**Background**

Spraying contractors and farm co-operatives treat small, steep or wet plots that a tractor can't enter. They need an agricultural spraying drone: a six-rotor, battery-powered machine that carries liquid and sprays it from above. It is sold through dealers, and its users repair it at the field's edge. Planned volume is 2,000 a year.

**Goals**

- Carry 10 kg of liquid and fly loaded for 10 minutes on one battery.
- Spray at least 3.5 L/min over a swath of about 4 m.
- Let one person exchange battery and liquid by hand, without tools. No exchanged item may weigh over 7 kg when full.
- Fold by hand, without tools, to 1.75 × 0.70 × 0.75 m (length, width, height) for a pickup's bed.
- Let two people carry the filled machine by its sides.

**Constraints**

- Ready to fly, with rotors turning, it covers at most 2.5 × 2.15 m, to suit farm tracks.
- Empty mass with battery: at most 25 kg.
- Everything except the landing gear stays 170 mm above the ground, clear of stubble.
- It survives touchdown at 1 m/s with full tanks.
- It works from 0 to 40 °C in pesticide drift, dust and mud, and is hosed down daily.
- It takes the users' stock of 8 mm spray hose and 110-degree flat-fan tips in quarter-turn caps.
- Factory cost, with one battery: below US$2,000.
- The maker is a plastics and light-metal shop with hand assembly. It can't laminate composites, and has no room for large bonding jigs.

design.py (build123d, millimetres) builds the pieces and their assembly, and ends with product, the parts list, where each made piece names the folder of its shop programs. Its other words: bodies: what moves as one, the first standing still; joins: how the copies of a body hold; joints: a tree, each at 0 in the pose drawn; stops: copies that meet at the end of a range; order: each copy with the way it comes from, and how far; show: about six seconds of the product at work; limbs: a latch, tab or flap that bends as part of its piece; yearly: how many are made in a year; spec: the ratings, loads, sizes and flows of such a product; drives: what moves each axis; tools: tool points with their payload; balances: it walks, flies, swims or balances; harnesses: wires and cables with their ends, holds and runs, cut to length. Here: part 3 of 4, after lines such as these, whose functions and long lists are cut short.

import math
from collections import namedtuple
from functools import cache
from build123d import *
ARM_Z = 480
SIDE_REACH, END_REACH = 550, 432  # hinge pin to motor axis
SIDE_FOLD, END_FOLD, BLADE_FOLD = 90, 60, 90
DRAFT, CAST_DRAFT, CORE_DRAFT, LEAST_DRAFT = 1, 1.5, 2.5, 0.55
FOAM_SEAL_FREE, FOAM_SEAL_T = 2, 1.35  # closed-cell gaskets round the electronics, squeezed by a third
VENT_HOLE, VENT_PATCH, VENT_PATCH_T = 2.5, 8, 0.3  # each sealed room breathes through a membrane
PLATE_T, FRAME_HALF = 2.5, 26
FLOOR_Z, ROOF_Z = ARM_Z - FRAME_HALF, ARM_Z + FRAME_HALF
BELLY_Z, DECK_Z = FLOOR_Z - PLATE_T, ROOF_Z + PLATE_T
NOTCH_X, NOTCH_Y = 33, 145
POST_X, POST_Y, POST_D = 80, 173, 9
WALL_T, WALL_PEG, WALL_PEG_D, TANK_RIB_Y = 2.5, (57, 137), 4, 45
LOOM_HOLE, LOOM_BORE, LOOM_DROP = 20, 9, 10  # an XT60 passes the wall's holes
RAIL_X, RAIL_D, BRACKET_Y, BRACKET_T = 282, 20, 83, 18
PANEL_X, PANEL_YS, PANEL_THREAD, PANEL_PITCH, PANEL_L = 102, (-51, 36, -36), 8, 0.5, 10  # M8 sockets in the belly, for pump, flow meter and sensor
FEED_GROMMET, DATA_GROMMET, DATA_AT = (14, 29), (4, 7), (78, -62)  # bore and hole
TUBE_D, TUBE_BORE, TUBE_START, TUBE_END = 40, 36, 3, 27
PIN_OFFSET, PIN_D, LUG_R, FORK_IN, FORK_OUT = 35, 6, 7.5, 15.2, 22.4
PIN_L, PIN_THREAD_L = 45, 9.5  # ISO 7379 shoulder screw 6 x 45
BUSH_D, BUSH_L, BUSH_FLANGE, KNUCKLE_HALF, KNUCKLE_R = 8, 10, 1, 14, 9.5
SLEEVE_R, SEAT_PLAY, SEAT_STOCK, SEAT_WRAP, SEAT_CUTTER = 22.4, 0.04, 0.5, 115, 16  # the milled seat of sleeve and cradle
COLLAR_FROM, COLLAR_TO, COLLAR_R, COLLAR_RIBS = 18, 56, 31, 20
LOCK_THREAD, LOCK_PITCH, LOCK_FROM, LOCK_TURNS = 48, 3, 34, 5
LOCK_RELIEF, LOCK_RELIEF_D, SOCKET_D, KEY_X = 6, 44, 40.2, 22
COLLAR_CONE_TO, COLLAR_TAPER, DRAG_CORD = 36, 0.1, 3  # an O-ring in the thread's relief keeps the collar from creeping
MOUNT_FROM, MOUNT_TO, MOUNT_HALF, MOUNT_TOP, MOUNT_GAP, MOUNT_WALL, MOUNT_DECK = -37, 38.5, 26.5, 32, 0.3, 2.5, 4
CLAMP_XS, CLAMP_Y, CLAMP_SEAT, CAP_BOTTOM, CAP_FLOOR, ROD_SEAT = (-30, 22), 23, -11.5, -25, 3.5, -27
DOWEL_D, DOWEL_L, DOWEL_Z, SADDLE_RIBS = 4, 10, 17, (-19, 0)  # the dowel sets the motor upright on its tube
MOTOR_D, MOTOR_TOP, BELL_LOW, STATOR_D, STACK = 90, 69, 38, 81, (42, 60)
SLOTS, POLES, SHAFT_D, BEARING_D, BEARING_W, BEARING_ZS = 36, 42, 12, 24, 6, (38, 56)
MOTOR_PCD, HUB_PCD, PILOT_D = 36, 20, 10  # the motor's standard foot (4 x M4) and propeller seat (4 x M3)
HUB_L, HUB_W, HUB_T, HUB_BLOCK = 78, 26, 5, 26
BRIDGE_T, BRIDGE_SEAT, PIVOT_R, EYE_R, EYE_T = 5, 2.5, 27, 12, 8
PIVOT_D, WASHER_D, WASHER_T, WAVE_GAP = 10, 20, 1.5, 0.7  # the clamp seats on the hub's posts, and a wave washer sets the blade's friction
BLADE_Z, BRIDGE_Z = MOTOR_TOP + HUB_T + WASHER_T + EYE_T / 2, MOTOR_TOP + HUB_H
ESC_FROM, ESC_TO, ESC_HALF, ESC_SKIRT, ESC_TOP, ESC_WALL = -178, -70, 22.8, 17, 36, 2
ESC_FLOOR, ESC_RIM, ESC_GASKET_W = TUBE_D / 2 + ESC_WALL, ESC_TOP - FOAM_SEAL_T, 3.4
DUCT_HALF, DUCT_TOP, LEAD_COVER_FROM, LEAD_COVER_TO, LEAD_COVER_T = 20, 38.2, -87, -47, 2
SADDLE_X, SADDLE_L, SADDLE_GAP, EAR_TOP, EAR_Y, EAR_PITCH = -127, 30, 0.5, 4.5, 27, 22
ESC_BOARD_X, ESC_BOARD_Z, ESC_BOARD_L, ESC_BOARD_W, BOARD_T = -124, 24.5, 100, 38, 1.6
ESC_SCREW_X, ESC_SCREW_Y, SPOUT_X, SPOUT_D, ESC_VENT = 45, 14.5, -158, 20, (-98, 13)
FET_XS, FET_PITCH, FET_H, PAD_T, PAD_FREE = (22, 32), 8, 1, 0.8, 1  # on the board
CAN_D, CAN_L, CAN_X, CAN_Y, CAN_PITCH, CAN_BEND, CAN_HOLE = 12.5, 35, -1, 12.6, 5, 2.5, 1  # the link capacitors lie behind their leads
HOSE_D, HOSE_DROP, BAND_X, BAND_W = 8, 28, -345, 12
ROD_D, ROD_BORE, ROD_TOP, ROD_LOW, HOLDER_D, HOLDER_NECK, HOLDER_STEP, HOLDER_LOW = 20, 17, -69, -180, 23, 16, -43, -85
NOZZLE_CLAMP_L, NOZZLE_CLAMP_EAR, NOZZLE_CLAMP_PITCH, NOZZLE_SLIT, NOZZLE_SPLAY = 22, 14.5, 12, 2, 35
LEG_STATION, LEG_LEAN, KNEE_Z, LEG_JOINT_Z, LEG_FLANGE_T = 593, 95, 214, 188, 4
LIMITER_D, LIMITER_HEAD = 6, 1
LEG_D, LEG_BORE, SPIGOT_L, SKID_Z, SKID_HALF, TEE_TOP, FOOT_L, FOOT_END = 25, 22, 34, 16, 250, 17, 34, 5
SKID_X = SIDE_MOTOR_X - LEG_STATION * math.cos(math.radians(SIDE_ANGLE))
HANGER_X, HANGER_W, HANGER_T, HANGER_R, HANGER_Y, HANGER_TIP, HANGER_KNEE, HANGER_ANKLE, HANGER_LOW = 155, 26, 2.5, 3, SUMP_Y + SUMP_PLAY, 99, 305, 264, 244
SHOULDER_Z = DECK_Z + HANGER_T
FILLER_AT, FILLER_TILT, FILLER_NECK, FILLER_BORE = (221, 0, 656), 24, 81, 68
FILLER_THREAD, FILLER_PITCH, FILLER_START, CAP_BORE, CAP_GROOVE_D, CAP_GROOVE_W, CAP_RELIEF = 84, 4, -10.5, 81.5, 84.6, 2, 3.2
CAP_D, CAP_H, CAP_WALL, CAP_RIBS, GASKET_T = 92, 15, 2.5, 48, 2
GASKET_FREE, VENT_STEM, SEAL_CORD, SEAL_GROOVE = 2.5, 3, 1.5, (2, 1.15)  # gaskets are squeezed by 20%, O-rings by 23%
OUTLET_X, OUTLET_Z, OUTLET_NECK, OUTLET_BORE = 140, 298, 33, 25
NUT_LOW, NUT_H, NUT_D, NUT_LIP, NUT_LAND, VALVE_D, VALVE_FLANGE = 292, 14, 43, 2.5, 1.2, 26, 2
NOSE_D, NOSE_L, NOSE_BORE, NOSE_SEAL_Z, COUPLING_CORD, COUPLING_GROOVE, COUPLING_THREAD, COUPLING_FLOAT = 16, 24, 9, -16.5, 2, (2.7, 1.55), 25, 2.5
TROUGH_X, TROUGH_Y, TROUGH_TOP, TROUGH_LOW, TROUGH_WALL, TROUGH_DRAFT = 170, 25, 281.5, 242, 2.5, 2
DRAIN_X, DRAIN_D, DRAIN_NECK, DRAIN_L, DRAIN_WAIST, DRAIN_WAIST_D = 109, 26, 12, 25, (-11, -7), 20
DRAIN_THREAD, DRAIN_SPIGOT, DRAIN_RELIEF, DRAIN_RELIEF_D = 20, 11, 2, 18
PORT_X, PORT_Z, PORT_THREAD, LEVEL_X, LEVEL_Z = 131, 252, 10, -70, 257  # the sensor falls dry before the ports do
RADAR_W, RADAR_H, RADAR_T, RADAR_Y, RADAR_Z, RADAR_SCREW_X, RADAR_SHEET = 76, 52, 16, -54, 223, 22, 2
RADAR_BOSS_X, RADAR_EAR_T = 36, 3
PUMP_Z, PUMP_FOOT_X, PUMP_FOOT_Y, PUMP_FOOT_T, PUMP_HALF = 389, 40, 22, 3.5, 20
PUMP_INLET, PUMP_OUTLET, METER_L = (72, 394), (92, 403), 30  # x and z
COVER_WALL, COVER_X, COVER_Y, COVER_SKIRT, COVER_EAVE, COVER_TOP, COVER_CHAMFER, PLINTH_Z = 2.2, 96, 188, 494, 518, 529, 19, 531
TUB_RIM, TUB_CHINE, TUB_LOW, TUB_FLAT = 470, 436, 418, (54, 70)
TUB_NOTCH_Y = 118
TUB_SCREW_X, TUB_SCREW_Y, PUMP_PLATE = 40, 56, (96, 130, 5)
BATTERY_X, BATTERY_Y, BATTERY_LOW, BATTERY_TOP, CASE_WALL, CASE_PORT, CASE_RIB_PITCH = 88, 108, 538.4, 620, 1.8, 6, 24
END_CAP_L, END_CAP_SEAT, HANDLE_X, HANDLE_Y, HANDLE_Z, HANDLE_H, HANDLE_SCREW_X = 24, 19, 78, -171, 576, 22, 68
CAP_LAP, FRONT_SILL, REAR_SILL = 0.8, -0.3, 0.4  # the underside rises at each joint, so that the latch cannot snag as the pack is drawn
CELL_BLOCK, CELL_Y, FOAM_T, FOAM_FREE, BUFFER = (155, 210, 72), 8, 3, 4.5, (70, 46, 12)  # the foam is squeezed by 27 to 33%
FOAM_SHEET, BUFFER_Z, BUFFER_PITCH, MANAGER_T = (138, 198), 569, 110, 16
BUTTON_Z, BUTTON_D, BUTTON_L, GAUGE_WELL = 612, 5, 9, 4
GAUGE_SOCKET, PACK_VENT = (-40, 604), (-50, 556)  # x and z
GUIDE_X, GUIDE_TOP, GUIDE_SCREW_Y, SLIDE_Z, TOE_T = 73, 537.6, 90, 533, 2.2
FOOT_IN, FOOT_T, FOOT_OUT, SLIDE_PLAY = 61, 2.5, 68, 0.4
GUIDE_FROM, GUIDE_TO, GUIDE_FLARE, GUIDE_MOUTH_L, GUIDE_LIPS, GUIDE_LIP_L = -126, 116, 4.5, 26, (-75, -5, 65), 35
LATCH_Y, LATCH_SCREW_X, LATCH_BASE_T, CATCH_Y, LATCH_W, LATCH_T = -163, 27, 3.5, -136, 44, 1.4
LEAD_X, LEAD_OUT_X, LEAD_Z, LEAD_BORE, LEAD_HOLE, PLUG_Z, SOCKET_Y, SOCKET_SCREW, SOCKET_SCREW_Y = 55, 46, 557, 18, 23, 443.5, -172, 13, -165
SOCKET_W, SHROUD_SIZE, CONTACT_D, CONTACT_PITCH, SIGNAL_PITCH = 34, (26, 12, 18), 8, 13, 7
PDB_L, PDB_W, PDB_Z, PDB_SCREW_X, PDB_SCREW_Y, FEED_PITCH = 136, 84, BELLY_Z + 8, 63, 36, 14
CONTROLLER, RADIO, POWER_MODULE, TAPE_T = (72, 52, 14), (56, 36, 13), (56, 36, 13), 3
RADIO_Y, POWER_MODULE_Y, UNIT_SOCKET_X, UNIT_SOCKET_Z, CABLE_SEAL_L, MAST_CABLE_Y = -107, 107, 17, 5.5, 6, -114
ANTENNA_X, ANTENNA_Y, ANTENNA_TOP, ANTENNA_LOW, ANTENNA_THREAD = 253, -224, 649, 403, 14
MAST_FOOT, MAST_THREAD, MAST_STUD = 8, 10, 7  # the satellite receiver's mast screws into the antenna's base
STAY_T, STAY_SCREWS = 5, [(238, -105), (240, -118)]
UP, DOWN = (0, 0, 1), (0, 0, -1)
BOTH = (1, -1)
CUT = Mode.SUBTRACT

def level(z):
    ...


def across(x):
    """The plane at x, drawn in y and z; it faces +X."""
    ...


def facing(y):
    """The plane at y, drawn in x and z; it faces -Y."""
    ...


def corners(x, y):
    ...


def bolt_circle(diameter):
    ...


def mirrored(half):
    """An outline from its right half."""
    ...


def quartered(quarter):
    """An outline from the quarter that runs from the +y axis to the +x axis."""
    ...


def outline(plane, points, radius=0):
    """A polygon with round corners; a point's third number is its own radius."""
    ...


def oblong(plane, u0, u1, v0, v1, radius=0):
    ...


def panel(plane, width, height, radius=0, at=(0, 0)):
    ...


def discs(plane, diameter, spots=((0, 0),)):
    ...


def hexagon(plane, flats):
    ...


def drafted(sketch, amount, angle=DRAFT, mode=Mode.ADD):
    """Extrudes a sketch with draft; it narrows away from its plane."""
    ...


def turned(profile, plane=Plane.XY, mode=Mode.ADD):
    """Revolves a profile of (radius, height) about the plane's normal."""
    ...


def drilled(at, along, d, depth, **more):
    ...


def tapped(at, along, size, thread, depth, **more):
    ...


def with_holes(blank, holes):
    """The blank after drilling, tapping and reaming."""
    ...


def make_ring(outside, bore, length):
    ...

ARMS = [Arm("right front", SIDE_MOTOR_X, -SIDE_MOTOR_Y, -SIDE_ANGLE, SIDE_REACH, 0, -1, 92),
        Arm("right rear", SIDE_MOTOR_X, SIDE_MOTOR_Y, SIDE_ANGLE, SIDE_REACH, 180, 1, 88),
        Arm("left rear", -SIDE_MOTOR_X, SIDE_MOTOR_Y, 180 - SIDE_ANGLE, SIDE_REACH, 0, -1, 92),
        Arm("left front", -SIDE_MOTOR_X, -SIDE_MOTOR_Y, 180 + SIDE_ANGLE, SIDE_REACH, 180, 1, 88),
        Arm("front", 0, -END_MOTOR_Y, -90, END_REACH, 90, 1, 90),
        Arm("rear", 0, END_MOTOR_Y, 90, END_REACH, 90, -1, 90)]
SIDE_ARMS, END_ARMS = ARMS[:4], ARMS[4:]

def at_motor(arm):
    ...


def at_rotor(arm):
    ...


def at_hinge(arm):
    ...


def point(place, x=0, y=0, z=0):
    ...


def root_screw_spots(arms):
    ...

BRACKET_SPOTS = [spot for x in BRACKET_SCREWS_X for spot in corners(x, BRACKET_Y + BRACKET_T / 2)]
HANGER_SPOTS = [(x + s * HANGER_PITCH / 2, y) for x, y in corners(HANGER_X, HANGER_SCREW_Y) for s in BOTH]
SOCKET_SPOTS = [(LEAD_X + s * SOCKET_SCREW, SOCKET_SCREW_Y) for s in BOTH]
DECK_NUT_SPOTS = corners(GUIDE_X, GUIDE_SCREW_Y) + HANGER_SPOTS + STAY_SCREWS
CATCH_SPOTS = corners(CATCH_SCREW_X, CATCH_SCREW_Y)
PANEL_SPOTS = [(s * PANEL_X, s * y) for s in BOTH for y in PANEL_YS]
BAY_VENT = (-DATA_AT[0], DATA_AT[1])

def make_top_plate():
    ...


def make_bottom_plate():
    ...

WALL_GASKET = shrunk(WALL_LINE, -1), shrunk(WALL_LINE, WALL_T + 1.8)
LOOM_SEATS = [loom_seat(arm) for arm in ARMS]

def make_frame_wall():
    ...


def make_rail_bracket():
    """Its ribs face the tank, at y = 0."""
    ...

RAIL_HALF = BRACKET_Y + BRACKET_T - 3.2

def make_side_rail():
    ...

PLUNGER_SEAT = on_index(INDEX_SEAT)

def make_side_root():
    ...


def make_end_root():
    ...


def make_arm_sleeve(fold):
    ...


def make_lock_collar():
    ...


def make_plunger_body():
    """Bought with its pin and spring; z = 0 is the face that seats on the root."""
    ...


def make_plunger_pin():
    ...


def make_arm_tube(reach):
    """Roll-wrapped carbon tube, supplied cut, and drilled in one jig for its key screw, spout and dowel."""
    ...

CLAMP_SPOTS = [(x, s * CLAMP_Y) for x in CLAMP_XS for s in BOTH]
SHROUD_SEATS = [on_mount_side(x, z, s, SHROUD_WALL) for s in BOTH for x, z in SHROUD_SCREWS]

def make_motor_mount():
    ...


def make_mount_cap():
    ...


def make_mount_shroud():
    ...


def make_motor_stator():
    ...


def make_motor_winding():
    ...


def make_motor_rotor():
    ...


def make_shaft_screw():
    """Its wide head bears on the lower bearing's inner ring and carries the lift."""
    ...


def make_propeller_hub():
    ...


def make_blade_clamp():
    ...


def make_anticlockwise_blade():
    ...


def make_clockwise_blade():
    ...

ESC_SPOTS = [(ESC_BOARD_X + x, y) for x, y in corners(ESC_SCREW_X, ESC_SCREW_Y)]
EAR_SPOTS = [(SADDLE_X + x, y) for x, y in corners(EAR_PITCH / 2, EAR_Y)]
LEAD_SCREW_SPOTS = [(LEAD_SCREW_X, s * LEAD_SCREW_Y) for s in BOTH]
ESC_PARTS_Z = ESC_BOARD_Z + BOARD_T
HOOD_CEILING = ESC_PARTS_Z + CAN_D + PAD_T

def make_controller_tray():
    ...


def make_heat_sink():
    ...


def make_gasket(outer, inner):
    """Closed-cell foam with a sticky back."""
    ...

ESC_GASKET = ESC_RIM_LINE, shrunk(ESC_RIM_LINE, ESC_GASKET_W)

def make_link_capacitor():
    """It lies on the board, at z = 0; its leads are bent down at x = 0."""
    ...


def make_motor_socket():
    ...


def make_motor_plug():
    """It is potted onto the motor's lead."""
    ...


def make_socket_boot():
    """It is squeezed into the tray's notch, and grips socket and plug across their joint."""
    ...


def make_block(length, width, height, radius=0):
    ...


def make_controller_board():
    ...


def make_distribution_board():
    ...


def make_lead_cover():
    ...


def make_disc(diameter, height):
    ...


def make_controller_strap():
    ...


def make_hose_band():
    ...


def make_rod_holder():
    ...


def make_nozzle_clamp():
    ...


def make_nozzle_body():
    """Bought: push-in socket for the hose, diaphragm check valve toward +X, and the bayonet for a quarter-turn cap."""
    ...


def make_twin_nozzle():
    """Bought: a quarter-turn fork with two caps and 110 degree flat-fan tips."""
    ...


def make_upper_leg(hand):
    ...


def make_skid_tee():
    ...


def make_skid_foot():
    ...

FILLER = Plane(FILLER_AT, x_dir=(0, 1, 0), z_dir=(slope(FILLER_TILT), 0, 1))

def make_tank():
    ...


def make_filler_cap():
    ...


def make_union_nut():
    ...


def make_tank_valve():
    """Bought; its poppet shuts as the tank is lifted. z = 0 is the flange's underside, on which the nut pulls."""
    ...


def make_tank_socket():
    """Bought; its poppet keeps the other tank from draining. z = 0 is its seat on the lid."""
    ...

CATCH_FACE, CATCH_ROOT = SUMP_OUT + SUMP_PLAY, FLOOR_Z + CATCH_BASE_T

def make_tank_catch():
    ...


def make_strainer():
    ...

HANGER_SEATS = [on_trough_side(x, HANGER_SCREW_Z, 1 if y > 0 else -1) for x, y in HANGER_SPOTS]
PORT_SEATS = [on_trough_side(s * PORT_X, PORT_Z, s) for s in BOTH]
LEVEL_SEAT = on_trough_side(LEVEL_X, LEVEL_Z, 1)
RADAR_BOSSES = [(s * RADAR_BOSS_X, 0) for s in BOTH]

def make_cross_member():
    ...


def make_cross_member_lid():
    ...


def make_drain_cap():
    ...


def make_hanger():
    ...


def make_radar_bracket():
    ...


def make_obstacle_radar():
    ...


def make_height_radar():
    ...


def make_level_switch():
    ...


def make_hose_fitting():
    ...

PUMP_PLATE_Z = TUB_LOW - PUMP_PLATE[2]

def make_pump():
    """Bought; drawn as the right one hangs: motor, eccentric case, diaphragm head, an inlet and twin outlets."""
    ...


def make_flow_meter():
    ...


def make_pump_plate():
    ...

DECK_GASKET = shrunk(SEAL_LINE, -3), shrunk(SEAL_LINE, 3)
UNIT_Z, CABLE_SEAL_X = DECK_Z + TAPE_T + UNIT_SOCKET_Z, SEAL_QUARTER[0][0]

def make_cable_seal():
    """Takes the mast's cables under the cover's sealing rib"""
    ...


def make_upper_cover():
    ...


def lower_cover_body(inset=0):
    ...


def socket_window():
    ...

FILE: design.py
def make_lower_cover():
    posts = corners(TUB_SCREW_X, TUB_SCREW_Y)
    with BuildPart() as cover:
        add(lower_cover_body())
        add(lower_cover_body(COVER_WALL), mode=CUT)
        extrude(outline(across(0), mirrored([(152, TUB_RIM + 1), (141, BELLY_Z)])), 140, both=True, mode=CUT)
        for s in BOTH:  # room for the end arms to fold down, and for fingers at their plungers
            drafted(oblong(level(TUB_RIM), -NOTCH_X, NOTCH_X, s * TUB_NOTCH_Y, s * 220, 20), -60, mode=CUT)
        add(socket_window(), mode=CUT)
        drafted(discs(level(TUB_LOW + 1), 8.5, posts), BELLY_Z - TUB_LOW - 1)
        drafted(discs(level(BELLY_Z), 4, posts), -35, LEAST_DRAFT, CUT)
        drafted(discs(level(TUB_LOW + COVER_WALL), 4, corners(24, 40)), -COVER_WALL, mode=CUT)  # drains
    return cover.part


# ---- Battery ----
CASE_MID, CASE_HALF = (BATTERY_LOW + BATTERY_TOP) / 2, (BATTERY_TOP - BATTERY_LOW) / 2
CASE_PORTS = [(x, CASE_MID + z) for x, z in corners(BATTERY_X - CASE_PORT, CASE_HALF - CASE_PORT)]
CASE_HOLES = [tapped((x, s * BATTERY_Y, z), (0, -s, 0), 4, 10, 13) for s in BOTH for x, z in CASE_PORTS]
HANDLE_SPOTS = [(x, HANDLE_Z + z) for x, z in corners(HANDLE_SCREW_X, 4.3)]
CAP_FACE_Y = -BATTERY_Y - END_CAP_L
HANDLE_HOLES = [drilled((x, CAP_FACE_Y, z), (0, -1, 0), 2.9, 13) for x, z in HANDLE_SPOTS]
CELL_FRONT, WELL_Y = CELL_Y - CELL_BLOCK[1] / 2, CAP_FACE_Y + GAUGE_WELL


def battery_case_section():
    with BuildSketch(facing(BATTERY_Y)) as section:
        add(oblong(Plane.XY, -BATTERY_X, BATTERY_X, BATTERY_LOW, BATTERY_TOP, 6))
        x, z, port = BATTERY_X - CASE_WALL, CASE_HALF - CASE_WALL, CASE_PORT + 2
        add(outline(Plane.XY, [(u, CASE_MID + v, r) for u, v, r in quartered([(x - port, z, 1), (x - port, z - port, 3.5), (x, z - port, 1)])]), mode=CUT)
        with Locations(*[(u, BATTERY_TOP) for u in (-GUIDE_X, 0, GUIDE_X)]):
            RectangleRounded(11, 3.4, 1)
        with Locations(*[(s * BATTERY_X, CASE_MID + k * CASE_RIB_PITCH) for s in BOTH for k in (-1, 0, 1)]):
            RectangleRounded(1.6, 5, 0.6)
        stem, toe = FOOT_IN + FOOT_T, SLIDE_Z + TOE_T
        for s in BOTH:  # feet that run in the guides
            add(outline(Plane.XY, [(s * u, v) for u, v in ((FOOT_IN, BATTERY_LOW), (FOOT_IN, SLIDE_Z), (FOOT_OUT, SLIDE_Z), (FOOT_OUT, toe), (stem, toe), (stem, BATTERY_LOW))]))
        with Locations(*CASE_PORTS):
            Circle(1.65, mode=CUT)
    return section.sketch


def make_battery_case():
    with BuildPart() as case:
        extrude(battery_case_section(), 2 * BATTERY_Y)
    return with_holes(case.part, CASE_HOLES)


def end_cap_body(sill, inset=0):
    i, back, face = inset, facing(-BATTERY_Y), facing(CAP_FACE_Y)
    with BuildPart() as body:
        drafted(oblong(back, -BATTERY_X - CAP_LAP + i, BATTERY_X + CAP_LAP - i, BATTERY_LOW + sill + i, BATTERY_TOP + CAP_LAP - i, 7 - i), END_CAP_L - i, 2)
        chamfer(body.edges().group_by(Axis.Y)[0], 3 - i * 0.6)
        for x, z in CASE_PORTS:
            at = (x + math.copysign(5, x), z + math.copysign(5, z - CASE_MID))
            drafted(panel(facing(-BATTERY_Y - END_CAP_SEAT + 10), 21 + 2 * i, 21 + 2 * i, 5 + i, at).moved(Pos(0, -20, 0)), -10 - i, 3, CUT)
        drafted(oblong(face, -32 - i, 32 + i, 596 - i, 640, 6 + i), -GAUGE_WELL - i, 20, CUT)  # the well of the charge gauge
    return body.part


def end_cap(sill):
    """Drawn at the front; it is bedded on the case in sealant."""
    with BuildPart() as cap:
        add(end_cap_body(sill))
        add(end_cap_body(sill, COVER_WALL), mode=CUT)
        drafted(discs(facing(-BATTERY_Y - END_CAP_SEAT + 1), 9.3, CASE_PORTS), 1 - END_CAP_SEAT, LEAST_DRAFT)
        drafted(discs(facing(-BATTERY_Y), 4.8, CASE_PORTS), END_CAP_L, LEAST_DRAFT, CUT)
    return cap.part


def make_battery_rear_cap():
    with BuildPart() as cap:
        add(end_cap(REAR_SILL))
        extrude(discs(facing(CAP_FACE_Y), VENT_HOLE, [PACK_VENT]), -COVER_WALL, mode=CUT)
    return cap.part


def make_battery_front_cap():
    face = facing(CAP_FACE_Y)
    with BuildPart() as cap:
        add(end_cap(FRONT_SILL))
        for s in BOTH:
            drafted(panel(face.offset(-3.2), 12, 13.5, 1.5, (s * 18, BATTERY_LOW + 7)), CAP_FACE_Y - CATCH_Y + 3.2, 2)  # lugs for the latch
            drafted(panel(facing(CATCH_Y), 11, 2.2, 0.5, (s * 18, LATCH_TIP[1] + 1.6)), 4, 2)  # hoods keep the tongue from riding up
            drafted(panel(face.offset(-3.5), 7, 7.5, 1, (s * 18, BATTERY_LOW + 7.8)), 5.2, 2, CUT)
        extrude(discs(face, 4, HANDLE_SPOTS), -COVER_WALL, mode=CUT)
        extrude(discs(face, LEAD_HOLE, [(LEAD_OUT_X, LEAD_Z)]), -COVER_WALL, mode=CUT)
        extrude(discs(facing(WELL_Y), BUTTON_D + 0.1, [(0, BUTTON_Z)]), -COVER_WALL, mode=CUT)
    return cap.part


def make_battery_handle():
    def plan(z, inset):
        return outline(level(z), mirrored([(HANDLE_X - inset, HANDLE_Y + inset, 9 - inset), (HANDLE_X - inset, CAP_FACE_Y, 0), (HANDLE_X - 20 + inset, CAP_FACE_Y, 0),
                                           (HANDLE_X - 20 + inset, HANDLE_Y + 13 - inset, 4 + inset)]))

    low, high = HANDLE_Z - HANDLE_H / 2, HANDLE_Z + HANDLE_H / 2
    with BuildPart() as handle:
        loft([plan(low, 1.2), plan(low + 2, 0), plan(high - 3, 0.4), plan(high, 2.5)], ruled=True)
        add(handle_pockets(), mode=CUT)
        for x in [s * (HANDLE_X - inset) for s in BOTH for inset in (10, 14)]:
            for z in (high, low):
                drafted(panel(level(low + 2), 1.2, 1.2, at=(x, HANDLE_Y)), z - low - 2, -1.5, CUT)
    return with_holes(handle.part, HANDLE_HOLES)


def handle_pockets():
    """The handle is cored from below"""
    base = level(HANDLE_Z - HANDLE_H / 2)
    with BuildPart() as pockets:
        for k in range(-2, 3):
            drafted(panel(base, 27.5, 7.5, 3, (29.5 * k, HANDLE_Y + 6.5)), HANDLE_H - 3)
        for s in BOTH:
            drafted(outline(base, [(s * HANDLE_SCREW_X + x, CAP_FACE_Y - y) for x, y in mirrored([(7.2, 27), (7.2, 2.2), (3.6, 2.2), (3.6, 15.5)])], 1), HANDLE_H - 3)
    return pockets.part


def make_cell_pack():
    """Bought, in its sleeve of insulating board and shrink film."""
    width, length, height = CELL_BLOCK
    with BuildPart() as pack:
        extrude(oblong(facing(length), -width / 2, width / 2, 0, height, 9), length)
    return pack.part


def make_management_board():
    """Bought with the cells: board, switching block and shunt."""
    back = facing(CELL_FRONT)
    with BuildPart() as unit:
        extrude(oblong(back, -66, 66, 545, 614, 3), 4)
        extrude(oblong(back, -60, 62, 545, 592, 2), MANAGER_T)
        extrude(panel(back.offset(4), 4.1, 4.5, at=GAUGE_SOCKET), -3.2, mode=CUT)
    return unit.part


def make_gauge_button():
    with BuildPart() as button:
        turned([(0, -BUTTON_L), (BUTTON_D / 2, -BUTTON_L), (BUTTON_D / 2, 0), (3.2, 0), (3.2, 0.6), (2, 0.6), (2, 1.4, 0.5), (0, 1.4)])
    return button.part


def guide_rooms():
    """What the mould forms from below: the cored wall, and a window under each lip, whose end is ramped."""
    base, roof, lip = level(PLINTH_Z), SLIDE_Z + TOE_T + SLIDE_PLAY, FOOT_IN + FOOT_T + 2 * SLIDE_PLAY
    depth = GUIDE_TOP - COVER_WALL - PLINTH_Z
    with BuildPart() as rooms:
        for y in GUIDE_LIPS:
            drafted(oblong(base, lip - 0.4, FOOT_OUT + SLIDE_PLAY + 0.3, y - 0.4, y + GUIDE_LIP_L + 0.4), GUIDE_TOP - 0.6 - PLINTH_Z)
            extrude(outline(across(FOOT_OUT), [(y - 3, GUIDE_TOP), (y + 7, roof), (y + GUIDE_LIP_L + 1, roof), (y + GUIDE_LIP_L + 1, GUIDE_TOP)]), 10, both=True, mode=CUT)
        for k in range(-2, 3):
            drafted(panel(base, 4.6, 33, 1, (GUIDE_X + 0.3, 34.8 * k)), depth)
        near, far, screw = GUIDE_X - 2, GUIDE_X + 2.6, GUIDE_SCREW_Y + 4
        drafted(outline(base, [(near, screw), (far, screw), (far, GUIDE_TO - 2.5), (FOOT_IN, GUIDE_TO - 4), (FOOT_IN, BATTERY_Y + 2), (near, BATTERY_Y + 2.5)], 0.6), depth)
        drafted(outline(base, [(far, -screw), (near, -screw), (far - 1.4, GUIDE_FROM + 4), (far + 0.6, GUIDE_FROM + 4)], 0.6), depth)
    return rooms.part


@cache
def make_right_guide():
    """The battery is laid into its open, flared mouth, slides under its lips, and stops at its closed end."""
    base, wall, throat = level(PLINTH_Z), FOOT_OUT + SLIDE_PLAY, GUIDE_FROM + GUIDE_MOUTH_L
    inner, outer = FOOT_IN - GUIDE_FLARE, GUIDE_X + 5
    with BuildPart() as guide:
        drafted(oblong(base, inner, outer - 1, GUIDE_FROM, BATTERY_Y + 1), SLIDE_Z - PLINTH_Z)
        extrude(outline(across(wall), [(GUIDE_FROM, PLINTH_Z + 0.9), (throat - 12, SLIDE_Z), (GUIDE_FROM, SLIDE_Z)]), 20, both=True, mode=CUT)
        drafted(outline(base, [(wall + GUIDE_FLARE, GUIDE_FROM), (outer, GUIDE_FROM), (outer, GUIDE_TO, 3), (inner, GUIDE_TO - 3), (inner, BATTERY_Y - 0.02), (wall, BATTERY_Y - 0.02), (wall, throat)]),
                GUIDE_TOP - PLINTH_Z, LEAST_DRAFT)
        for y in GUIDE_LIPS:
            drafted(oblong(level(SLIDE_Z + 1), FOOT_IN + FOOT_T + 2 * SLIDE_PLAY, wall + 1, y, y + GUIDE_LIP_L), GUIDE_TOP - SLIDE_Z - 1)
        add(guide_rooms(), mode=CUT)
    return with_holes(guide.part, [drilled((GUIDE_X, s * GUIDE_SCREW_Y, GUIDE_TOP), DOWN, 3.4, 9, countersink=6.7) for s in BOTH])


def make_left_guide():
    with BuildPart() as guide:
        add(mirror(make_right_guide(), Plane.YZ, mode=Mode.PRIVATE))
    return guide.part


LATCH_ROOT, LATCH_TIP = (LATCH_Y + 4, COVER_TOP + LATCH_BASE_T), (CATCH_Y - 1.3, BATTERY_LOW + 2.8)


def make_battery_latch():
    """The battery rides over the tongue, which springs up behind its lugs; a finger on its ribs frees it."""
    root, tip = Vector(LATCH_ROOT), Vector(LATCH_TIP)
    with BuildPart() as latch:
        drafted(panel(level(COVER_TOP), 2 * LATCH_SCREW_X + 10, 10, 2, (0, LATCH_Y)), LATCH_BASE_T, 2)
        extrude(outline(across(0), [LATCH_ROOT, (*LATCH_TIP, 0.4), (tip.X, tip.Y - LATCH_T), (root.X, root.Y - LATCH_T)]), LATCH_W / 2, both=True)
        for crest in (root + (tip - root) * share for share in (0.55, 0.67, 0.79)):
            extrude(outline(across(0), [(crest.X + y, crest.Y + z) for y, z in mirrored([(0.3, 0.5), (0.8, -0.5)])]), 9, both=True)
        extrude(discs(level(COVER_TOP), 3.2, [(s * LATCH_SCREW_X, LATCH_Y) for s in BOTH]), LATCH_BASE_T, mode=CUT)
    return latch.part


PLUG_FACE_Y = SOCKET_Y - 17


def contacts(y, length, mode=Mode.ADD):
    """Two power contacts, and two for the pack's data."""
    extrude(discs(facing(y), CONTACT_D, [(s * CONTACT_PITCH / 2, PLUG_Z) for s in BOTH]), length, mode=mode)
    extrude(discs(facing(y), 1.5, [(0, PLUG_Z + s * SIGNAL_PITCH / 2) for s in BOTH]), length, mode=mode)


def make_power_socket():
    """Its pins, dead when unplugged, stand in a pocket."""
    width, height, depth = SHROUD_SIZE
    with BuildPart() as socket:
        extrude(panel(facing(SOCKET_Y + 12), SOCKET_W, 2 * (BELLY_Z - PLUG_Z), 1, (0, PLUG_Z)), 25)
        extrude(panel(facing(PLUG_FACE_Y), width + 0.3, height + 0.3, 5, (0, PLUG_Z)), -depth - 0.5, mode=CUT)
        contacts(PLUG_FACE_Y + depth + 0.5, 12)
        extrude(discs(level(BELLY_Z), 3, [(s * SOCKET_SCREW, SOCKET_SCREW_Y) for s in BOTH]), -8, mode=CUT)
    return socket.part


def make_battery_plug():
    """Its live contacts are sockets, sunk in an insulating nose."""
    width, height, depth = SHROUD_SIZE
    with BuildPart() as plug:
        extrude(panel(facing(PLUG_FACE_Y), 38, 19, 3, (0, PLUG_Z + 1.5)), 24)
        chamfer(plug.edges().group_by(Axis.Y)[0], 1.5)
        extrude(panel(facing(PLUG_FACE_Y), width, height, 5, (0, PLUG_Z)), -depth)
        contacts(PLUG_FACE_Y + depth, 13, CUT)
    return plug.part


# ---- Deck units and antenna ----
def make_deck_unit(length, width, height, sockets=(), aerial=False):
    """Bought; sockets: place along the face, which face, and pins of each JST GH socket."""
    with BuildPart() as unit:
        extrude(panel(Plane.XY, length, width, 4), height)
        chamfer(unit.edges().group_by(Axis.Z)[-1], 1.5)
        for x, s, pins in sockets:
            extrude(panel(facing(s * width / 2), 1.25 * pins + 1.6, 4.5, at=(x, UNIT_SOCKET_Z)), 3.2, both=True, mode=CUT)
        if aerial:
            turned([(3.1, 0), (4.2, 0), (4.2, -4.2), (3.1, -4.2)], Plane((length / 2, 0, UNIT_SOCKET_Z), z_dir=(1, 0, 0)), CUT)
    return unit.part


STAY_HOLES = [drilled((x, y, STAY_T), DOWN, 3.4, STAY_T + 2) for x, y in STAY_SCREWS]


def antenna_stay_blank():
    with BuildPart() as stay:
        extrude(outline(Plane.XY, [(229, -98), (246, -96), (ANTENNA_X + 8, ANTENNA_Y), (ANTENNA_X - 9, ANTENNA_Y)], 3), STAY_T)
        extrude(discs(Plane.XY, ANTENNA_THREAD + 10, [(ANTENNA_X, ANTENNA_Y)]), STAY_T)
        extrude(discs(Plane.XY, ANTENNA_THREAD + 0.3, [(ANTENNA_X, ANTENNA_Y)]), STAY_T, mode=CUT)
    return stay.part


def make_antenna_stay():
    return with_holes(antenna_stay_blank(), STAY_HOLES)


ANTENNA_SEAT = DECK_Z + STAY_T
MAST_Z = ANTENNA_SEAT + MAST_FOOT


def make_antenna():
    """The radio's antenna points down, toward the pilot."""
    seat, thread, socket = ANTENNA_SEAT, ANTENNA_THREAD / 2, MAST_THREAD / 2
    with BuildPart() as antenna:
        turned([(0, ANTENNA_LOW), (5.2, ANTENNA_LOW, 2), (6.4, seat - 12), (thread, seat - 12), (thread, seat), (9, seat), (9, MAST_Z - 2), (7.5, MAST_Z), (socket, MAST_Z),
                (socket, seat), (0, seat)])
    return antenna.part


def make_satellite_receiver():
    """Its helical antenna and compass are in the mast's head, above the battery and 150 mm from the nearest motor wire."""
    stud = MAST_THREAD / 2
    with BuildPart() as receiver:
        turned([(0, MAST_Z - MAST_STUD), (stud, MAST_Z - MAST_STUD), (stud, MAST_Z), (7.5, MAST_Z), (7.5, 594), (11.5, 596), (11.5, 617), (8.5, 619), (8.5, ANTENNA_TOP, 1.5), (0, ANTENNA_TOP)])
    return receiver.part


# ---- Standard parts ----
def make_cap_screw(d, length):
    head, key = {3: (5.5, 2.5), 4: (7, 3), 5: (8.5, 4)}[d]
    with BuildPart() as screw:
        turned([(0, -length), (d / 2, -length), (d / 2, 0), (head / 2, 0), (head / 2, d), (0, d)])
        extrude(hexagon(level(d), key), -0.55 * d, mode=CUT)
    return screw.part


def make_button_screw(d, length):
    with BuildPart() as screw:
        turned([(0, -length), (d / 2, -length), (d / 2, 0), (0.95 * d, 0), (0.87 * d, 0.22 * d), (0.42 * d, 0.55 * d), (0, 0.55 * d)])
        extrude(hexagon(level(0.55 * d), 0.5 * d + 0.5), -0.35 * d, mode=CUT)
    return screw.part


def make_countersunk_screw(d, length):
    with BuildPart() as screw:
        turned([(0, -length), (d / 2, -length), (d / 2, -0.617 * d), (1.117 * d, 0), (0, 0)])
        extrude(hexagon(Plane.XY, d / 1.5), -0.44 * d, mode=CUT)
    return screw.part


def make_set_screw(d, length):
    with BuildPart() as screw:
        turned([(0, -length), (0.39 * d, -length), (d / 2, 0.12 * d - length), (d / 2, 0), (0, 0)])
        extrude(hexagon(Plane.XY, d / 2), -0.49 * d, mode=CUT)
    return screw.part


def make_tapping_screw(d, length):
    with BuildPart() as screw:
        turned([(0, -length), (0.1 * d, -length), (d / 2, 0.8 * d - length), (d / 2, 0), (0.945 * d, 0), (0.945 * d, 0.48 * d), (0.63 * d, 0.83 * d), (0, 0.83 * d)])
        for size in ((d, 0.7), (0.7, d)):
            extrude(panel(level(0.83 * d), *size), -0.44 * d, mode=CUT)
    return screw.part


def make_hinge_pin():
    with BuildPart() as pin:
        tip = -PIN_L - PIN_THREAD_L
        turned([(0, tip), (2.5, tip), (2.5, -PIN_L), (PIN_D / 2 - 0.015, -PIN_L), (PIN_D / 2 - 0.015, 0), (5, 0), (5, 4.5), (0, 4.5)])
        extrude(hexagon(level(4.5), 3), -2.5, mode=CUT)
    return pin.part


def make_nut(d, flats, height, collar=0):
    with BuildPart() as nut:
        extrude(hexagon(Plane.XY, flats), height)
        if collar:
            extrude(discs(level(height), flats - 0.8), collar)
        Hole(d / 2)
    return nut.part


def make_bush():
    with BuildPart() as bush:
        turned([(PIN_D / 2 + 0.01, -BUSH_L), (BUSH_D / 2 - 0.3, -BUSH_L), (BUSH_D / 2 + 0.02, 0.6 - BUSH_L), (BUSH_D / 2 + 0.02, 0), (6, 0), (6, BUSH_FLANGE), (PIN_D / 2 + 0.01, BUSH_FLANGE)])
    return bush.part


def make_bearing():
    with BuildPart() as bearing:
        turned([(6, 0), (7.9, 0), (7.9, 0.3), (10.5, 0.3), (10.5, 0), (12, 0), (12, 6), (10.5, 6), (10.5, 5.7), (7.9, 5.7), (7.9, 6), (6, 6)])
    return bearing.part


def make_limiter():
    """Takes the screw's preload, under which the nylon would creep."""
    with BuildPart() as limiter:
        shank = LIMITER_D / 2 + 0.02
        turned([(2.25, -LIMITER_HEAD), (4.25, -LIMITER_HEAD), (4.25, 0), (shank, 0), (shank, LEG_FLANGE_T - 0.5), (shank - 0.3, LEG_FLANGE_T), (2.25, LEG_FLANGE_T)])
    return limiter.part


def make_o_ring(bore, cord):
    with BuildPart() as ring:
        Torus((bore + cord) / 2, cord / 2)
    return ring.part

def make_vent_valve():
    """Its umbrella lets air in as the tank empties, and shuts against the liquid."""
    with BuildPart() as valve:
        stem = VENT_STEM / 2
        turned([(0, -1.8), (3, -1.6), (7, -0.5), (7, 0), (stem, 0), (stem, CAP_WALL), (stem + 0.5, CAP_WALL), (1, CAP_WALL + 1.5), (0, CAP_WALL + 1.5)])
    return valve.part


def make_clinch_nut():
    with BuildPart() as nut:
        turned([(1.5, -0.9), (2.1, -0.9), (2.1, 0), (3.15, 0), (3.15, 1.5), (1.5, 1.5)])
    return nut.part


def make_panel_socket():
    """M8 socket to IEC 61076-2-104 with its seal, screwed into the plate at z = 0."""
    with BuildPart() as socket:
        extrude(discs(Plane.XY, PANEL_THREAD), PLATE_T)
        extrude(hexagon(Plane.XY, 11), -3)
        extrude(discs(Plane.XY, 10.5), -PANEL_L)
        extrude(discs(level(-PANEL_L), 8), 7, mode=CUT)
    return socket.part


def make_grommet(bore, hole, wall):
    with BuildPart() as grommet:
        seat, lip = hole / 2, hole / 2 + 1.5
        turned([(bore / 2, -1), (lip, -1), (lip, 0), (seat, 0), (seat, wall), (lip, wall), (lip, wall + 1), (bore / 2, wall + 1)])
    return grommet.part


def names(piece, first, last=None):
    return [f"{piece}-{k}" for k in range(first, (last or first) + 1)]


def share(piece, k, each=1):
    """The copies of a piece that belong to the k-th arm, leg or tank."""
    return names(piece, (k - 1) * each + 1, k * each)


if __name__ == "__main__":
    motors, hinges = [at_motor(a) for a in ARMS], [at_hinge(a) for a in ARMS]
    sprayers, halves = motors[:4], [Location(), Rot(0, 0, 180)]
    flip, along_x, along_y = Rot(180, 0, 0), Rot(0, 90, 0), Rot(-90, 0, 0)
    rotors = [at_rotor(a) for a in ARMS]
    pivots = [[r * h * Pos(PIVOT_R, 0, 0) for h in halves] for r in rotors]
    nozzles = [Location((a.x, a.y, ARM_Z + ROD_LOW), (0, 0, 0 if a.x > 0 else 180)) for a in SIDE_ARMS]
    legs = [tuple(point(m, -LEG_STATION)[:2]) for m in sprayers]
    fillers = [h * FILLER.location for h in halves]
    brackets = [h * Pos(0, 0, ARM_Z) * turn * Pos(0, BRACKET_Y, 0) for h in halves for turn in (Location(), flip)]
    hangers = [Location((x, 0, 0), (0, 0, 0 if y > 0 else 180)) for x, y in corners(HANGER_X, 1)]
    squeezed = Pos(0, 0, (GASKET_T - GASKET_FREE) / 2)
    meters = [h * Pos(PUMP_INLET[0], PUMP_HALF, PUMP_INLET[1]) * along_y for h in halves]
    end_room, side_room = CELL_FRONT - MANAGER_T - CAP_FACE_Y - COVER_WALL, BATTERY_X - CASE_WALL - CELL_BLOCK[0] / 2
    buffers = [h * Pos(0, CAP_FACE_Y + COVER_WALL + (k + 0.5) * end_room / 2 - BUFFER[2] / 2, BUFFER_Z) * along_y for h in halves for k in range(2)]
    buffers += [h * across((CELL_BLOCK[0] + side_room - BUFFER[2]) / 2).location * Pos(s * BUFFER_PITCH / 2, CASE_MID) for h in halves for s in BOTH]
    can_pads = [Location((ESC_BOARD_X + CAN_X - CAN_BEND - CAN_L / 2, s * CAN_Y, HOOD_CEILING - PAD_FREE), (0, 0, 90)) for s in BOTH]
    plungers = [h * PLUNGER_SEAT.location for h in hinges]
    panel_places = [Location((x, y, BELLY_Z), (0, 0, 90)) for x, y in PANEL_SPOTS]
    valves, couplings = ([h * Pos(OUTLET_X, 0, z) for h in halves] for z in (NUT_LOW + NUT_LIP, TROUGH_TOP + TROUGH_WALL))
    vents = [*[m * Pos(*ESC_VENT, ESC_FLOOR) for m in motors], Pos(*BAY_VENT, FLOOR_Z), halves[1] * Pos(PACK_VENT[0], CAP_FACE_Y + COVER_WALL, PACK_VENT[1]) * along_y]
    on = lambda spots, z: [Pos(x, y, z) for x, y in spots]
    each = lambda frames, places: [frame * place for frame in frames for place in places]
    copies = lambda piece, places: [place * piece for place in places]

    assembly = Compound(children=[
        Pos(0, 0, BELLY_Z) * make_bottom_plate(),  # Bottom plate-1
        Pos(0, 0, ROOF_Z) * make_top_plate(),  # Top plate-1
        *copies(make_side_root(), hinges[:4]),  # Side root
        *copies(make_end_root(), hinges[4:]),  # End root
        Location() * make_frame_wall(),  # Frame wall-1
        *copies(make_gasket(*WALL_GASKET), [Pos(0, 0, FLOOR_Z), Pos(0, 0, ROOF_Z - FOAM_SEAL_FREE)]),  # Wall gasket
        *copies(make_grommet(LOOM_BORE, LOOM_HOLE, WALL_T), [seat.location for seat in LOOM_SEATS]),  # Loom grommet
        *copies(make_ring(POST_D, 4, 2 * FRAME_HALF), on(corners(POST_X, POST_Y), FLOOR_Z)),  # Frame post
        *copies(make_rail_bracket(), brackets),  # Rail bracket
        *copies(make_side_rail(), each(halves, [Pos(RAIL_X, -RAIL_HALF, ARM_Z) * along_y])),  # Side rail
        *copies(make_button_screw(4, 10), on(root_screw_spots(ARMS) + corners(POST_X, POST_Y), DECK_Z)),  # Deck screw
        *copies(make_button_screw(4, 10), each(on(root_screw_spots(END_ARMS) + corners(POST_X, POST_Y), BELLY_Z), [flip])),  # Belly screw
        *copies(make_tapping_screw(2.9, 13), on(BRACKET_SPOTS, DECK_Z) + each(on(BRACKET_SPOTS, BELLY_Z), [flip])),  # Bracket screw
        *copies(make_clinch_nut(), on(corners(TUB_SCREW_X, TUB_SCREW_Y), FLOOR_Z) + each(on(CATCH_SPOTS, BELLY_Z) + on(DECK_NUT_SPOTS, ROOF_Z), [flip])),  # Clinch nut
        Pos(0, 0, BELLY_Z) * make_grommet(*FEED_GROMMET, PLATE_T),  # Feed grommet-1
        Pos(*DATA_AT, BELLY_Z) * make_grommet(*DATA_GROMMET, PLATE_T),  # Grommet-1
        *copies(make_panel_socket(), panel_places[0::3]),  # Pump socket
        *copies(make_panel_socket(), panel_places[1::3] + panel_places[2::3]),  # Sensor socket
        *copies(make_disc(VENT_PATCH, VENT_PATCH_T), vents),  # Vent patch

        *copies(make_arm_sleeve(SIDE_FOLD), hinges[:4]),  # Arm sleeve
        *copies(make_arm_sleeve(END_FOLD), hinges[4:]),  # End arm sleeve
        *copies(make_o_ring(LOCK_RELIEF_D, DRAG_CORD), each(hinges, [Pos(LOCK_FROM - DRAG_CORD / 2, 0, 0) * along_x])),  # Collar ring
        *copies(make_plunger_body(), plungers),  # Plunger body
        *copies(make_plunger_pin(), plungers),  # Plunger pin
        *copies(make_lock_collar(), each(hinges, [along_x])),  # Lock collar
        *copies(make_bush(), each(hinges, [Pos(0, -PIN_OFFSET, KNUCKLE_HALF), Pos(0, -PIN_OFFSET, -KNUCKLE_HALF) * flip])),  # Hinge bush
        *copies(make_hinge_pin(), each(hinges, [Pos(0, -PIN_OFFSET, FORK_OUT)])),  # Hinge pin
        *copies(make_nut(5, 8, 4.7, 1.5), each(hinges, [Pos(0, -PIN_OFFSET, FORK_OUT - PIN_L) * flip])),  # Hinge nut
        *copies(make_set_screw(4, 4), each(hinges, [Pos(KEY_X, -SLEEVE_R, 0) * Rot(90, 0, 0)])),  # Tube key screw
        *copies(make_arm_tube(SIDE_REACH), sprayers),  # Side arm tube
        *copies(make_arm_tube(END_REACH), motors[4:]),  # End arm tube

        *copies(make_motor_mount(), motors),  # Motor mount
        *copies(make_disc(DOWEL_D, DOWEL_L), each(motors, [Pos(0, 0, DOWEL_Z)])),  # Mount dowel
        *copies(make_mount_cap(), motors),  # Mount cap
        *copies(make_mount_shroud(), motors),  # Mount shroud
        *copies(make_cap_screw(3, 20), each(motors, each(on(CLAMP_SPOTS, CLAMP_SEAT), [flip]))),  # Mount screw
        *copies(make_button_screw(3, 6), each(motors, [seat.location for seat in SHROUD_SEATS])),  # Shroud screw
        *copies(make_motor_stator(), motors),  # Motor stator
        *copies(make_motor_winding(), motors),  # Motor winding
        *copies(make_motor_rotor(), rotors),  # Motor rotor
        *copies(make_bearing(), each(motors, [Pos(0, 0, z) for z in BEARING_ZS])),  # Motor bearing
        *copies(make_shaft_screw(), each(rotors, [Pos(0, 0, BEARING_ZS[0])])),  # Shaft screw
        *copies(make_button_screw(4, 10), each(motors, each(on(bolt_circle(MOTOR_PCD), MOUNT_TOP - MOUNT_DECK), [flip]))),  # Motor screw

        *copies(make_propeller_hub(), each(rotors, [Pos(0, 0, MOTOR_TOP)])),  # Propeller hub
        *copies(make_cap_screw(3, 25), each(rotors, on(bolt_circle(HUB_PCD), BRIDGE_Z + BRIDGE_SEAT))),  # Hub screw
        *copies(make_blade_clamp(), each(rotors, [Pos(0, 0, BRIDGE_Z)])),  # Blade clamp
        *copies(make_anticlockwise_blade(), [p * Pos(0, 0, BLADE_Z) for a, pair in zip(ARMS, pivots) if a.spin > 0 for p in pair]),  # Propeller blade CCW
        *copies(make_clockwise_blade(), [p * Pos(0, 0, BLADE_Z) for a, pair in zip(ARMS, pivots) if a.spin < 0 for p in pair]),  # Propeller blade CW
        *copies(make_ring(WASHER_D, PIVOT_D + 0.2, WASHER_T), each(sum(pivots, []), [Pos(0, 0, MOTOR_TOP + HUB_T), Pos(0, 0, BLADE_Z + EYE_T / 2)])),  # Friction washer
        *copies(make_ring(WASHER_D, PIVOT_D + 0.5, 0.5), each(sum(pivots, []), [Pos(0, 0, BRIDGE_Z - WAVE_GAP)])),  # Wave washer
        *copies(make_cap_screw(5, 16), each(sum(pivots, []), [Pos(0, 0, BRIDGE_Z + BRIDGE_SEAT)])),  # Pivot bolt

        *copies(make_controller_tray(), motors),  # Controller tray
        *copies(make_controller_board(), each(motors, [Pos(ESC_BOARD_X, 0, ESC_BOARD_Z)])),  # Speed controller board
        *copies(make_link_capacitor(), each(motors, on([(ESC_BOARD_X + CAN_X, s * CAN_Y) for s in BOTH], ESC_PARTS_Z))),  # Link capacitor
        *copies(make_motor_socket(), motors),  # Motor socket
        *copies(make_socket_boot(), motors),  # Socket boot
        *copies(make_motor_plug(), motors),  # Motor plug
        *copies(make_block(6, 3 * FET_PITCH - 1, PAD_FREE), each(motors, [Pos(ESC_BOARD_X + x, 0, ESC_PARTS_Z + FET_H) for x in FET_XS] + can_pads)),  # Thermal pad
        *copies(make_gasket(*ESC_GASKET), each(motors, [Pos((ESC_FROM + ESC_TO) / 2, 0, ESC_TOP - FOAM_SEAL_FREE)])),  # Controller gasket
        *copies(make_heat_sink(), motors),  # Heat sink
        *copies(make_button_screw(3, 12), each(motors, each(on(ESC_SPOTS, TUBE_D / 2), [flip]))),  # Heat sink screw
        *copies(make_lead_cover(), each(motors, [Pos(0, 0, DUCT_TOP)])),  # Lead cover
        *copies(make_tapping_screw(2.2, 6.5), each(motors, on(LEAD_SCREW_SPOTS, DUCT_TOP + LEAD_COVER_T))),  # Lead cover screw
        *copies(make_controller_strap(), each(motors, [Pos(SADDLE_X, 0, 0)])),  # Controller strap
        *copies(make_button_screw(3, 10), each(motors, on(EAR_SPOTS, EAR_TOP))),  # Strap screw

        *copies(make_hose_band(), each(sprayers, [across(BAND_X - BAND_W / 2).location])),  # Hose band
        *copies(make_rod_holder(), sprayers),  # Rod holder
        *copies(make_countersunk_screw(6, 16), each(sprayers, [Pos(0, 0, -TUBE_D / 2 - 0.5)])),  # Holder screw
        *copies(make_ring(ROD_D, ROD_BORE, ROD_TOP - ROD_LOW), nozzles),  # Drop rod
        *copies(make_nozzle_clamp(), nozzles),  # Nozzle clamp
        *copies(make_button_screw(3, 10), each(nozzles, [Pos(-NOZZLE_CLAMP_EAR, -4.5, s * NOZZLE_CLAMP_PITCH / 2) * Rot(90, 0, 0) for s in BOTH])),  # Nozzle screw
        *copies(make_nozzle_body(), nozzles),  # Nozzle body
        *copies(make_twin_nozzle(), nozzles),  # Twin nozzle

        *copies(make_upper_leg(1), each(sprayers[0::2], [Pos(-LEG_STATION, 0, -ARM_Z)])),  # Upper leg A
        *copies(make_upper_leg(-1), each(sprayers[1::2], [Pos(-LEG_STATION, 0, -ARM_Z)])),  # Upper leg B
        *copies(make_limiter(), on(root_screw_spots(SIDE_ARMS), BELLY_Z - LEG_FLANGE_T)),  # Compression limiter
        *copies(make_cap_screw(4, 14), each(on(root_screw_spots(SIDE_ARMS), BELLY_Z - LEG_FLANGE_T - LIMITER_HEAD), [flip])),  # Leg screw
        *copies(make_ring(LEG_D, LEG_BORE, LEG_JOINT_Z - SKID_Z - TEE_TOP), on(legs, SKID_Z + TEE_TOP)),  # Leg tube
        *copies(make_skid_tee(), on(legs, SKID_Z)),  # Skid tee
        *copies(make_ring(LEG_D, LEG_BORE, 2 * (SKID_HALF - FOOT_END)), each(halves, [Pos(SKID_X, FOOT_END - SKID_HALF, SKID_Z) * along_y])),  # Skid tube
        *copies(make_skid_foot(), [Pos(s * SKID_X, t * SKID_HALF, SKID_Z) * Rot(t * 90, 0, 0) for s in BOTH for t in BOTH]),  # Skid cap

        *copies(make_tank(), halves),  # Tank
        *copies(make_filler_cap(), each(fillers, [Pos(0, 0, GASKET_T)])),  # Filler cap
        *copies(make_ring(CAP_BORE + 0.5, FILLER_BORE, GASKET_FREE), each(fillers, [squeezed])),  # Filler gasket
        *copies(make_vent_valve(), each(fillers, [Pos(0, 0, GASKET_T)])),  # Vent valve
        *copies(make_tank_catch(), halves),  # Tank catch
        *copies(make_button_screw(3, 10), on(CATCH_SPOTS, CATCH_ROOT)),  # Catch screw
        *copies(make_union_nut(), each(halves, [Pos(OUTLET_X, 0, NUT_LOW)])),  # Union nut
        *copies(make_tank_valve(), valves),  # Tank valve
        *copies(make_o_ring(13, COUPLING_CORD), each(valves, [Pos(0, 0, NOSE_SEAL_Z)])),  # Valve seal
        *copies(make_tank_socket(), couplings),  # Tank socket
        *copies(make_o_ring(COUPLING_THREAD, COUPLING_CORD), each(couplings, [Pos(0, 0, COUPLING_GROOVE[1] / 2)])),  # Socket seal
        *copies(make_strainer(), each(valves, [Pos(0, 0, VALVE_FLANGE)])),  # Strainer
        Location() * make_cross_member(),  # Cross member-1
        Pos(0, 0, TROUGH_TOP) * make_cross_member_lid(),  # Cross member lid-1
        Pos(DRAIN_X, 0, TROUGH_LOW - DRAIN_NECK - GASKET_T) * make_drain_cap(),  # Drain cap-1
        Pos(DRAIN_X, 0, TROUGH_LOW - DRAIN_NECK - GASKET_T) * squeezed * make_ring(DRAIN_D, DRAIN_RELIEF_D - 0.5, GASKET_FREE),  # Drain gasket-1
        *copies(make_hanger(), hangers),  # Hanger
        *copies(make_countersunk_screw(3, 8), on(HANGER_SPOTS, SHOULDER_Z)),  # Hanger top screw
        *copies(make_tapping_screw(2.9, 9.5), [seat.offset(HANGER_T).location for seat in HANGER_SEATS]),  # Hanger foot screw
        *copies(make_hose_fitting(), [seat.location for seat in PORT_SEATS]),  # Hose fitting
        LEVEL_SEAT.location * make_level_switch(),  # Level sensor-1
        Location() * make_radar_bracket(),  # Radar bracket-1
        Pos(0, RADAR_Y, RADAR_Z) * make_obstacle_radar(),  # Obstacle radar-1
        Pos(0, 0, TROUGH_LOW - RADAR_SHEET) * make_height_radar(),  # Height radar-1
        *copies(make_button_screw(3, 6), [Pos(s * RADAR_SCREW_X, RADAR_Y + RADAR_SHEET, RADAR_Z) * along_y for s in BOTH]),  # Radar screw
        *copies(make_tapping_screw(3.5, 13), each(on(RADAR_BOSSES, TROUGH_LOW - RADAR_SHEET - RADAR_EAR_T), [flip])),  # Radar bracket screw
        Pos(0, 0, PUMP_PLATE_Z) * make_pump_plate(),  # Pump plate-1
        *copies(make_cap_screw(3, 45), each(on(corners(TUB_SCREW_X, TUB_SCREW_Y), PUMP_PLATE_Z), [flip])),  # Pump plate screw
        *copies(make_pump(), halves),  # Pump
        *copies(make_button_screw(3, 8), each(on(corners(PUMP_FOOT_X, PUMP_FOOT_Y), PUMP_PLATE_Z - PUMP_FOOT_T), [flip])),  # Pump screw
        *copies(make_flow_meter(), meters),  # Flow meter
        *copies(make_o_ring(PORT_THREAD, SEAL_CORD), each(meters + [seat.location for seat in [*PORT_SEATS, LEVEL_SEAT]], [Pos(0, 0, SEAL_GROOVE[1] / 2)])),  # Port seal

        Location() * make_upper_cover(),  # Upper cover-1
        Location() * make_lower_cover(),  # Lower cover-1
        Pos(0, 0, DECK_Z) * make_gasket(*DECK_GASKET),  # Deck gasket-1
        Pos(CABLE_SEAL_X, 0, 0) * make_cable_seal(),  # Cable seal-1
        Location() * make_right_guide(),  # Battery guide right-1
        Location() * make_left_guide(),  # Battery guide left-1
        *copies(make_countersunk_screw(3, 35), on(corners(GUIDE_X, GUIDE_SCREW_Y), GUIDE_TOP)),  # Guide screw
        Location() * make_battery_latch(),  # Battery latch-1
        *copies(make_tapping_screw(2.9, 9.5), [Pos(s * LATCH_SCREW_X, LATCH_Y, LATCH_ROOT[1]) for s in BOTH]),  # Latch screw
        Location() * make_battery_case(),  # Battery case-1
        Location() * make_battery_front_cap(),  # Battery front cap-1
        Rot(0, 0, 180) * make_battery_rear_cap(),  # Battery rear cap-1
        Location() * make_battery_handle(),  # Battery handle-1
        Pos(LEAD_OUT_X, CAP_FACE_Y, LEAD_Z) * along_y * make_grommet(LEAD_BORE, LEAD_HOLE, COVER_WALL),  # Lead grommet-1
        Pos(0, WELL_Y, BUTTON_Z) * Rot(90, 0, 0) * make_gauge_button(),  # Gauge button-1
        *copies(make_cap_screw(4, 25), each(halves, [Pos(x, -BATTERY_Y - END_CAP_SEAT, z) * Rot(90, 0, 0) for x, z in CASE_PORTS])),  # Battery screw
        *copies(make_tapping_screw(3.5, 13), [Pos(x, CAP_FACE_Y + COVER_WALL, z) * along_y for x, z in HANDLE_SPOTS]),  # Handle screw
        Pos(0, CELL_FRONT, BATTERY_LOW + CASE_WALL + FOAM_T) * make_cell_pack(),  # Cell pack-1
        *copies(make_block(*FOAM_SHEET, FOAM_FREE, 4), [Pos(0, CELL_Y, z) for z in (BATTERY_LOW + CASE_WALL, BATTERY_TOP - CASE_WALL - FOAM_FREE)]),  # Cell foam
        *copies(make_block(*BUFFER, 4), buffers),  # Cell buffer
        Location() * make_management_board(),  # Battery management board-1
        Pos(LEAD_X, 0, 0) * make_battery_plug(),  # Battery plug-1
        Pos(LEAD_X, 0, 0) * make_power_socket(),  # Power socket-1
        *copies(make_button_screw(3, 10), on(SOCKET_SPOTS, FLOOR_Z)),  # Socket screw

        Pos(0, 0, PDB_Z) * make_distribution_board(),  # Distribution board-1
        *copies(make_ring(4.2, 3, PDB_Z - BELLY_Z), on(corners(PDB_SCREW_X, PDB_SCREW_Y), BELLY_Z)),  # Board standoff
        *copies(make_button_screw(3, 8), on(corners(PDB_SCREW_X, PDB_SCREW_Y), PDB_Z + BOARD_T)),  # Board screw
        *copies(make_block(32, 32, TAPE_T, 3), on([(-17, 0), (17, 0), (0, RADIO_Y), (0, POWER_MODULE_Y)], DECK_Z)),  # Damping pad
        Pos(0, 0, DECK_Z + TAPE_T) * make_deck_unit(*CONTROLLER, [(0, -1, 7), (-UNIT_SOCKET_X, -1, 4), (UNIT_SOCKET_X, -1, 4), (-UNIT_SOCKET_X, 1, 14)]),  # Flight controller-1
        Pos(0, RADIO_Y, DECK_Z + TAPE_T) * make_deck_unit(*RADIO, [(-UNIT_SOCKET_X, 1, 4)], aerial=True),  # Radio-1
        Pos(0, POWER_MODULE_Y, DECK_Z + TAPE_T) * make_deck_unit(*POWER_MODULE),  # Power module-1
        Pos(ANTENNA_X, ANTENNA_Y, 0) * make_satellite_receiver(),  # Satellite receiver-1
        Pos(0, 0, DECK_Z) * make_antenna_stay(),  # Antenna stay-1
        *copies(make_button_screw(3, 10), on(STAY_SCREWS, DECK_Z + STAY_T)),  # Stay screw
        Pos(ANTENNA_X, ANTENNA_Y, 0) * make_antenna(),  # Antenna-1
        Pos(ANTENNA_X, ANTENNA_Y, DECK_Z) * flip * make_nut(ANTENNA_THREAD, 17, 5),  # Antenna nut-1
    ])


def made(folder, material, finish, **more):
    return {"folder": folder, "material": material, "finish": finish, **more}


def bought(name, finish=None, material=None, grams=None, **more):
    return {k: v for k, v in {"bought": name, "finish": finish, "material": material, "grams": grams, **more}.items() if v is not None}


def thread(male, d, pitch, start, end):
    return {"male": male, "d": d, "pitch": pitch, "from": list(start), "to": list(end)}


def carbon_tube(outside, bore, length):
    return bought(f"carbon fibre tube {outside} x {bore} x {length:g}, 3K twill", CARBON, "carbon fibre", round(math.pi / 4 * (outside ** 2 - bore ** 2) * length * 0.00155))


BLACK, GREY, WHITE, ORANGE, CARBON = "#1d1e21 plastic", "#45484d plastic", "#ececf0 plastic", "#f07d0a plastic", "#232427 plastic"
POWDER, ANODISED, BRIGHT, STAINLESS, DARK_STEEL = "#222327 paint", "#222327 anodised", "aluminium", "stainless steel", "blackened steel"
NYLON, ALLOY, CASTING, PROFILE, BENT = "PA6-GF30", "aluminium 6061-T6", "aluminium A380", "aluminium 6063-T6", "aluminium 5052-H32"
MOTOR = "brushless outrunner motor 8118, 100 rpm/V, 51.8 V, 2500 W peak, 36 slots 42 poles, sensorless"
PACK = "lithium polymer battery pack 14S 51.8 V 16 Ah 20C with BMS protection board, shunt, isolated CAN port, slow 200 A fuse and thermistor; board and fuse pass 260 A for 60 s"
NOZZLE = "spray nozzle with 8 mm push-in inlet, 0.7 bar diaphragm check valve, quarter-turn twin cap and two flat-fan tips 110-015"
CONNECTOR = "anti-spark battery connector with 8 mm contacts and 2 signal pins, 160 A, 300 A for 60 s"
PLUNGER = "index plunger M8x1, pin 5, stroke 5, spring 5 to 15 N, thread lock"
COUPLING = "dry-break tank coupling 16 mm, sprung poppet, FKM seals"

pieces = {
    "Bottom plate": made("bottom_plate", ALLOY, ANODISED),
    "Top plate": made("top_plate", ALLOY, ANODISED),
    "Side root": made("side_root", CASTING, POWDER),
    "End root": made("end_root", CASTING, POWDER),
    "Frame wall": made("frame_wall", "PC-ABS V0", BLACK),
    "Wall gasket": made("wall_gasket", "foam", "black foam"),
    "Rail bracket": made("rail_bracket", NYLON, BLACK),
    "Side rail": made("side_rail", ALLOY, ANODISED),
    **{name: made(folder, CASTING, POWDER, threads=[thread(True, LOCK_THREAD, LOCK_PITCH, (LOCK_FROM, 0, 0), (COLLAR_TO, 0, 0))])
       for name, folder in (("Arm sleeve", "arm_sleeve"), ("End arm sleeve", "end_arm_sleeve"))},
    "Lock collar": made("lock_collar", NYLON, BLACK, threads=[thread(False, LOCK_THREAD, LOCK_PITCH, (0, 0, COLLAR_CONE_TO), (0, 0, COLLAR_TO))]),
    "Motor mount": made("motor_mount", CASTING, POWDER),
    "Mount cap": made("mount_cap", CASTING, POWDER),
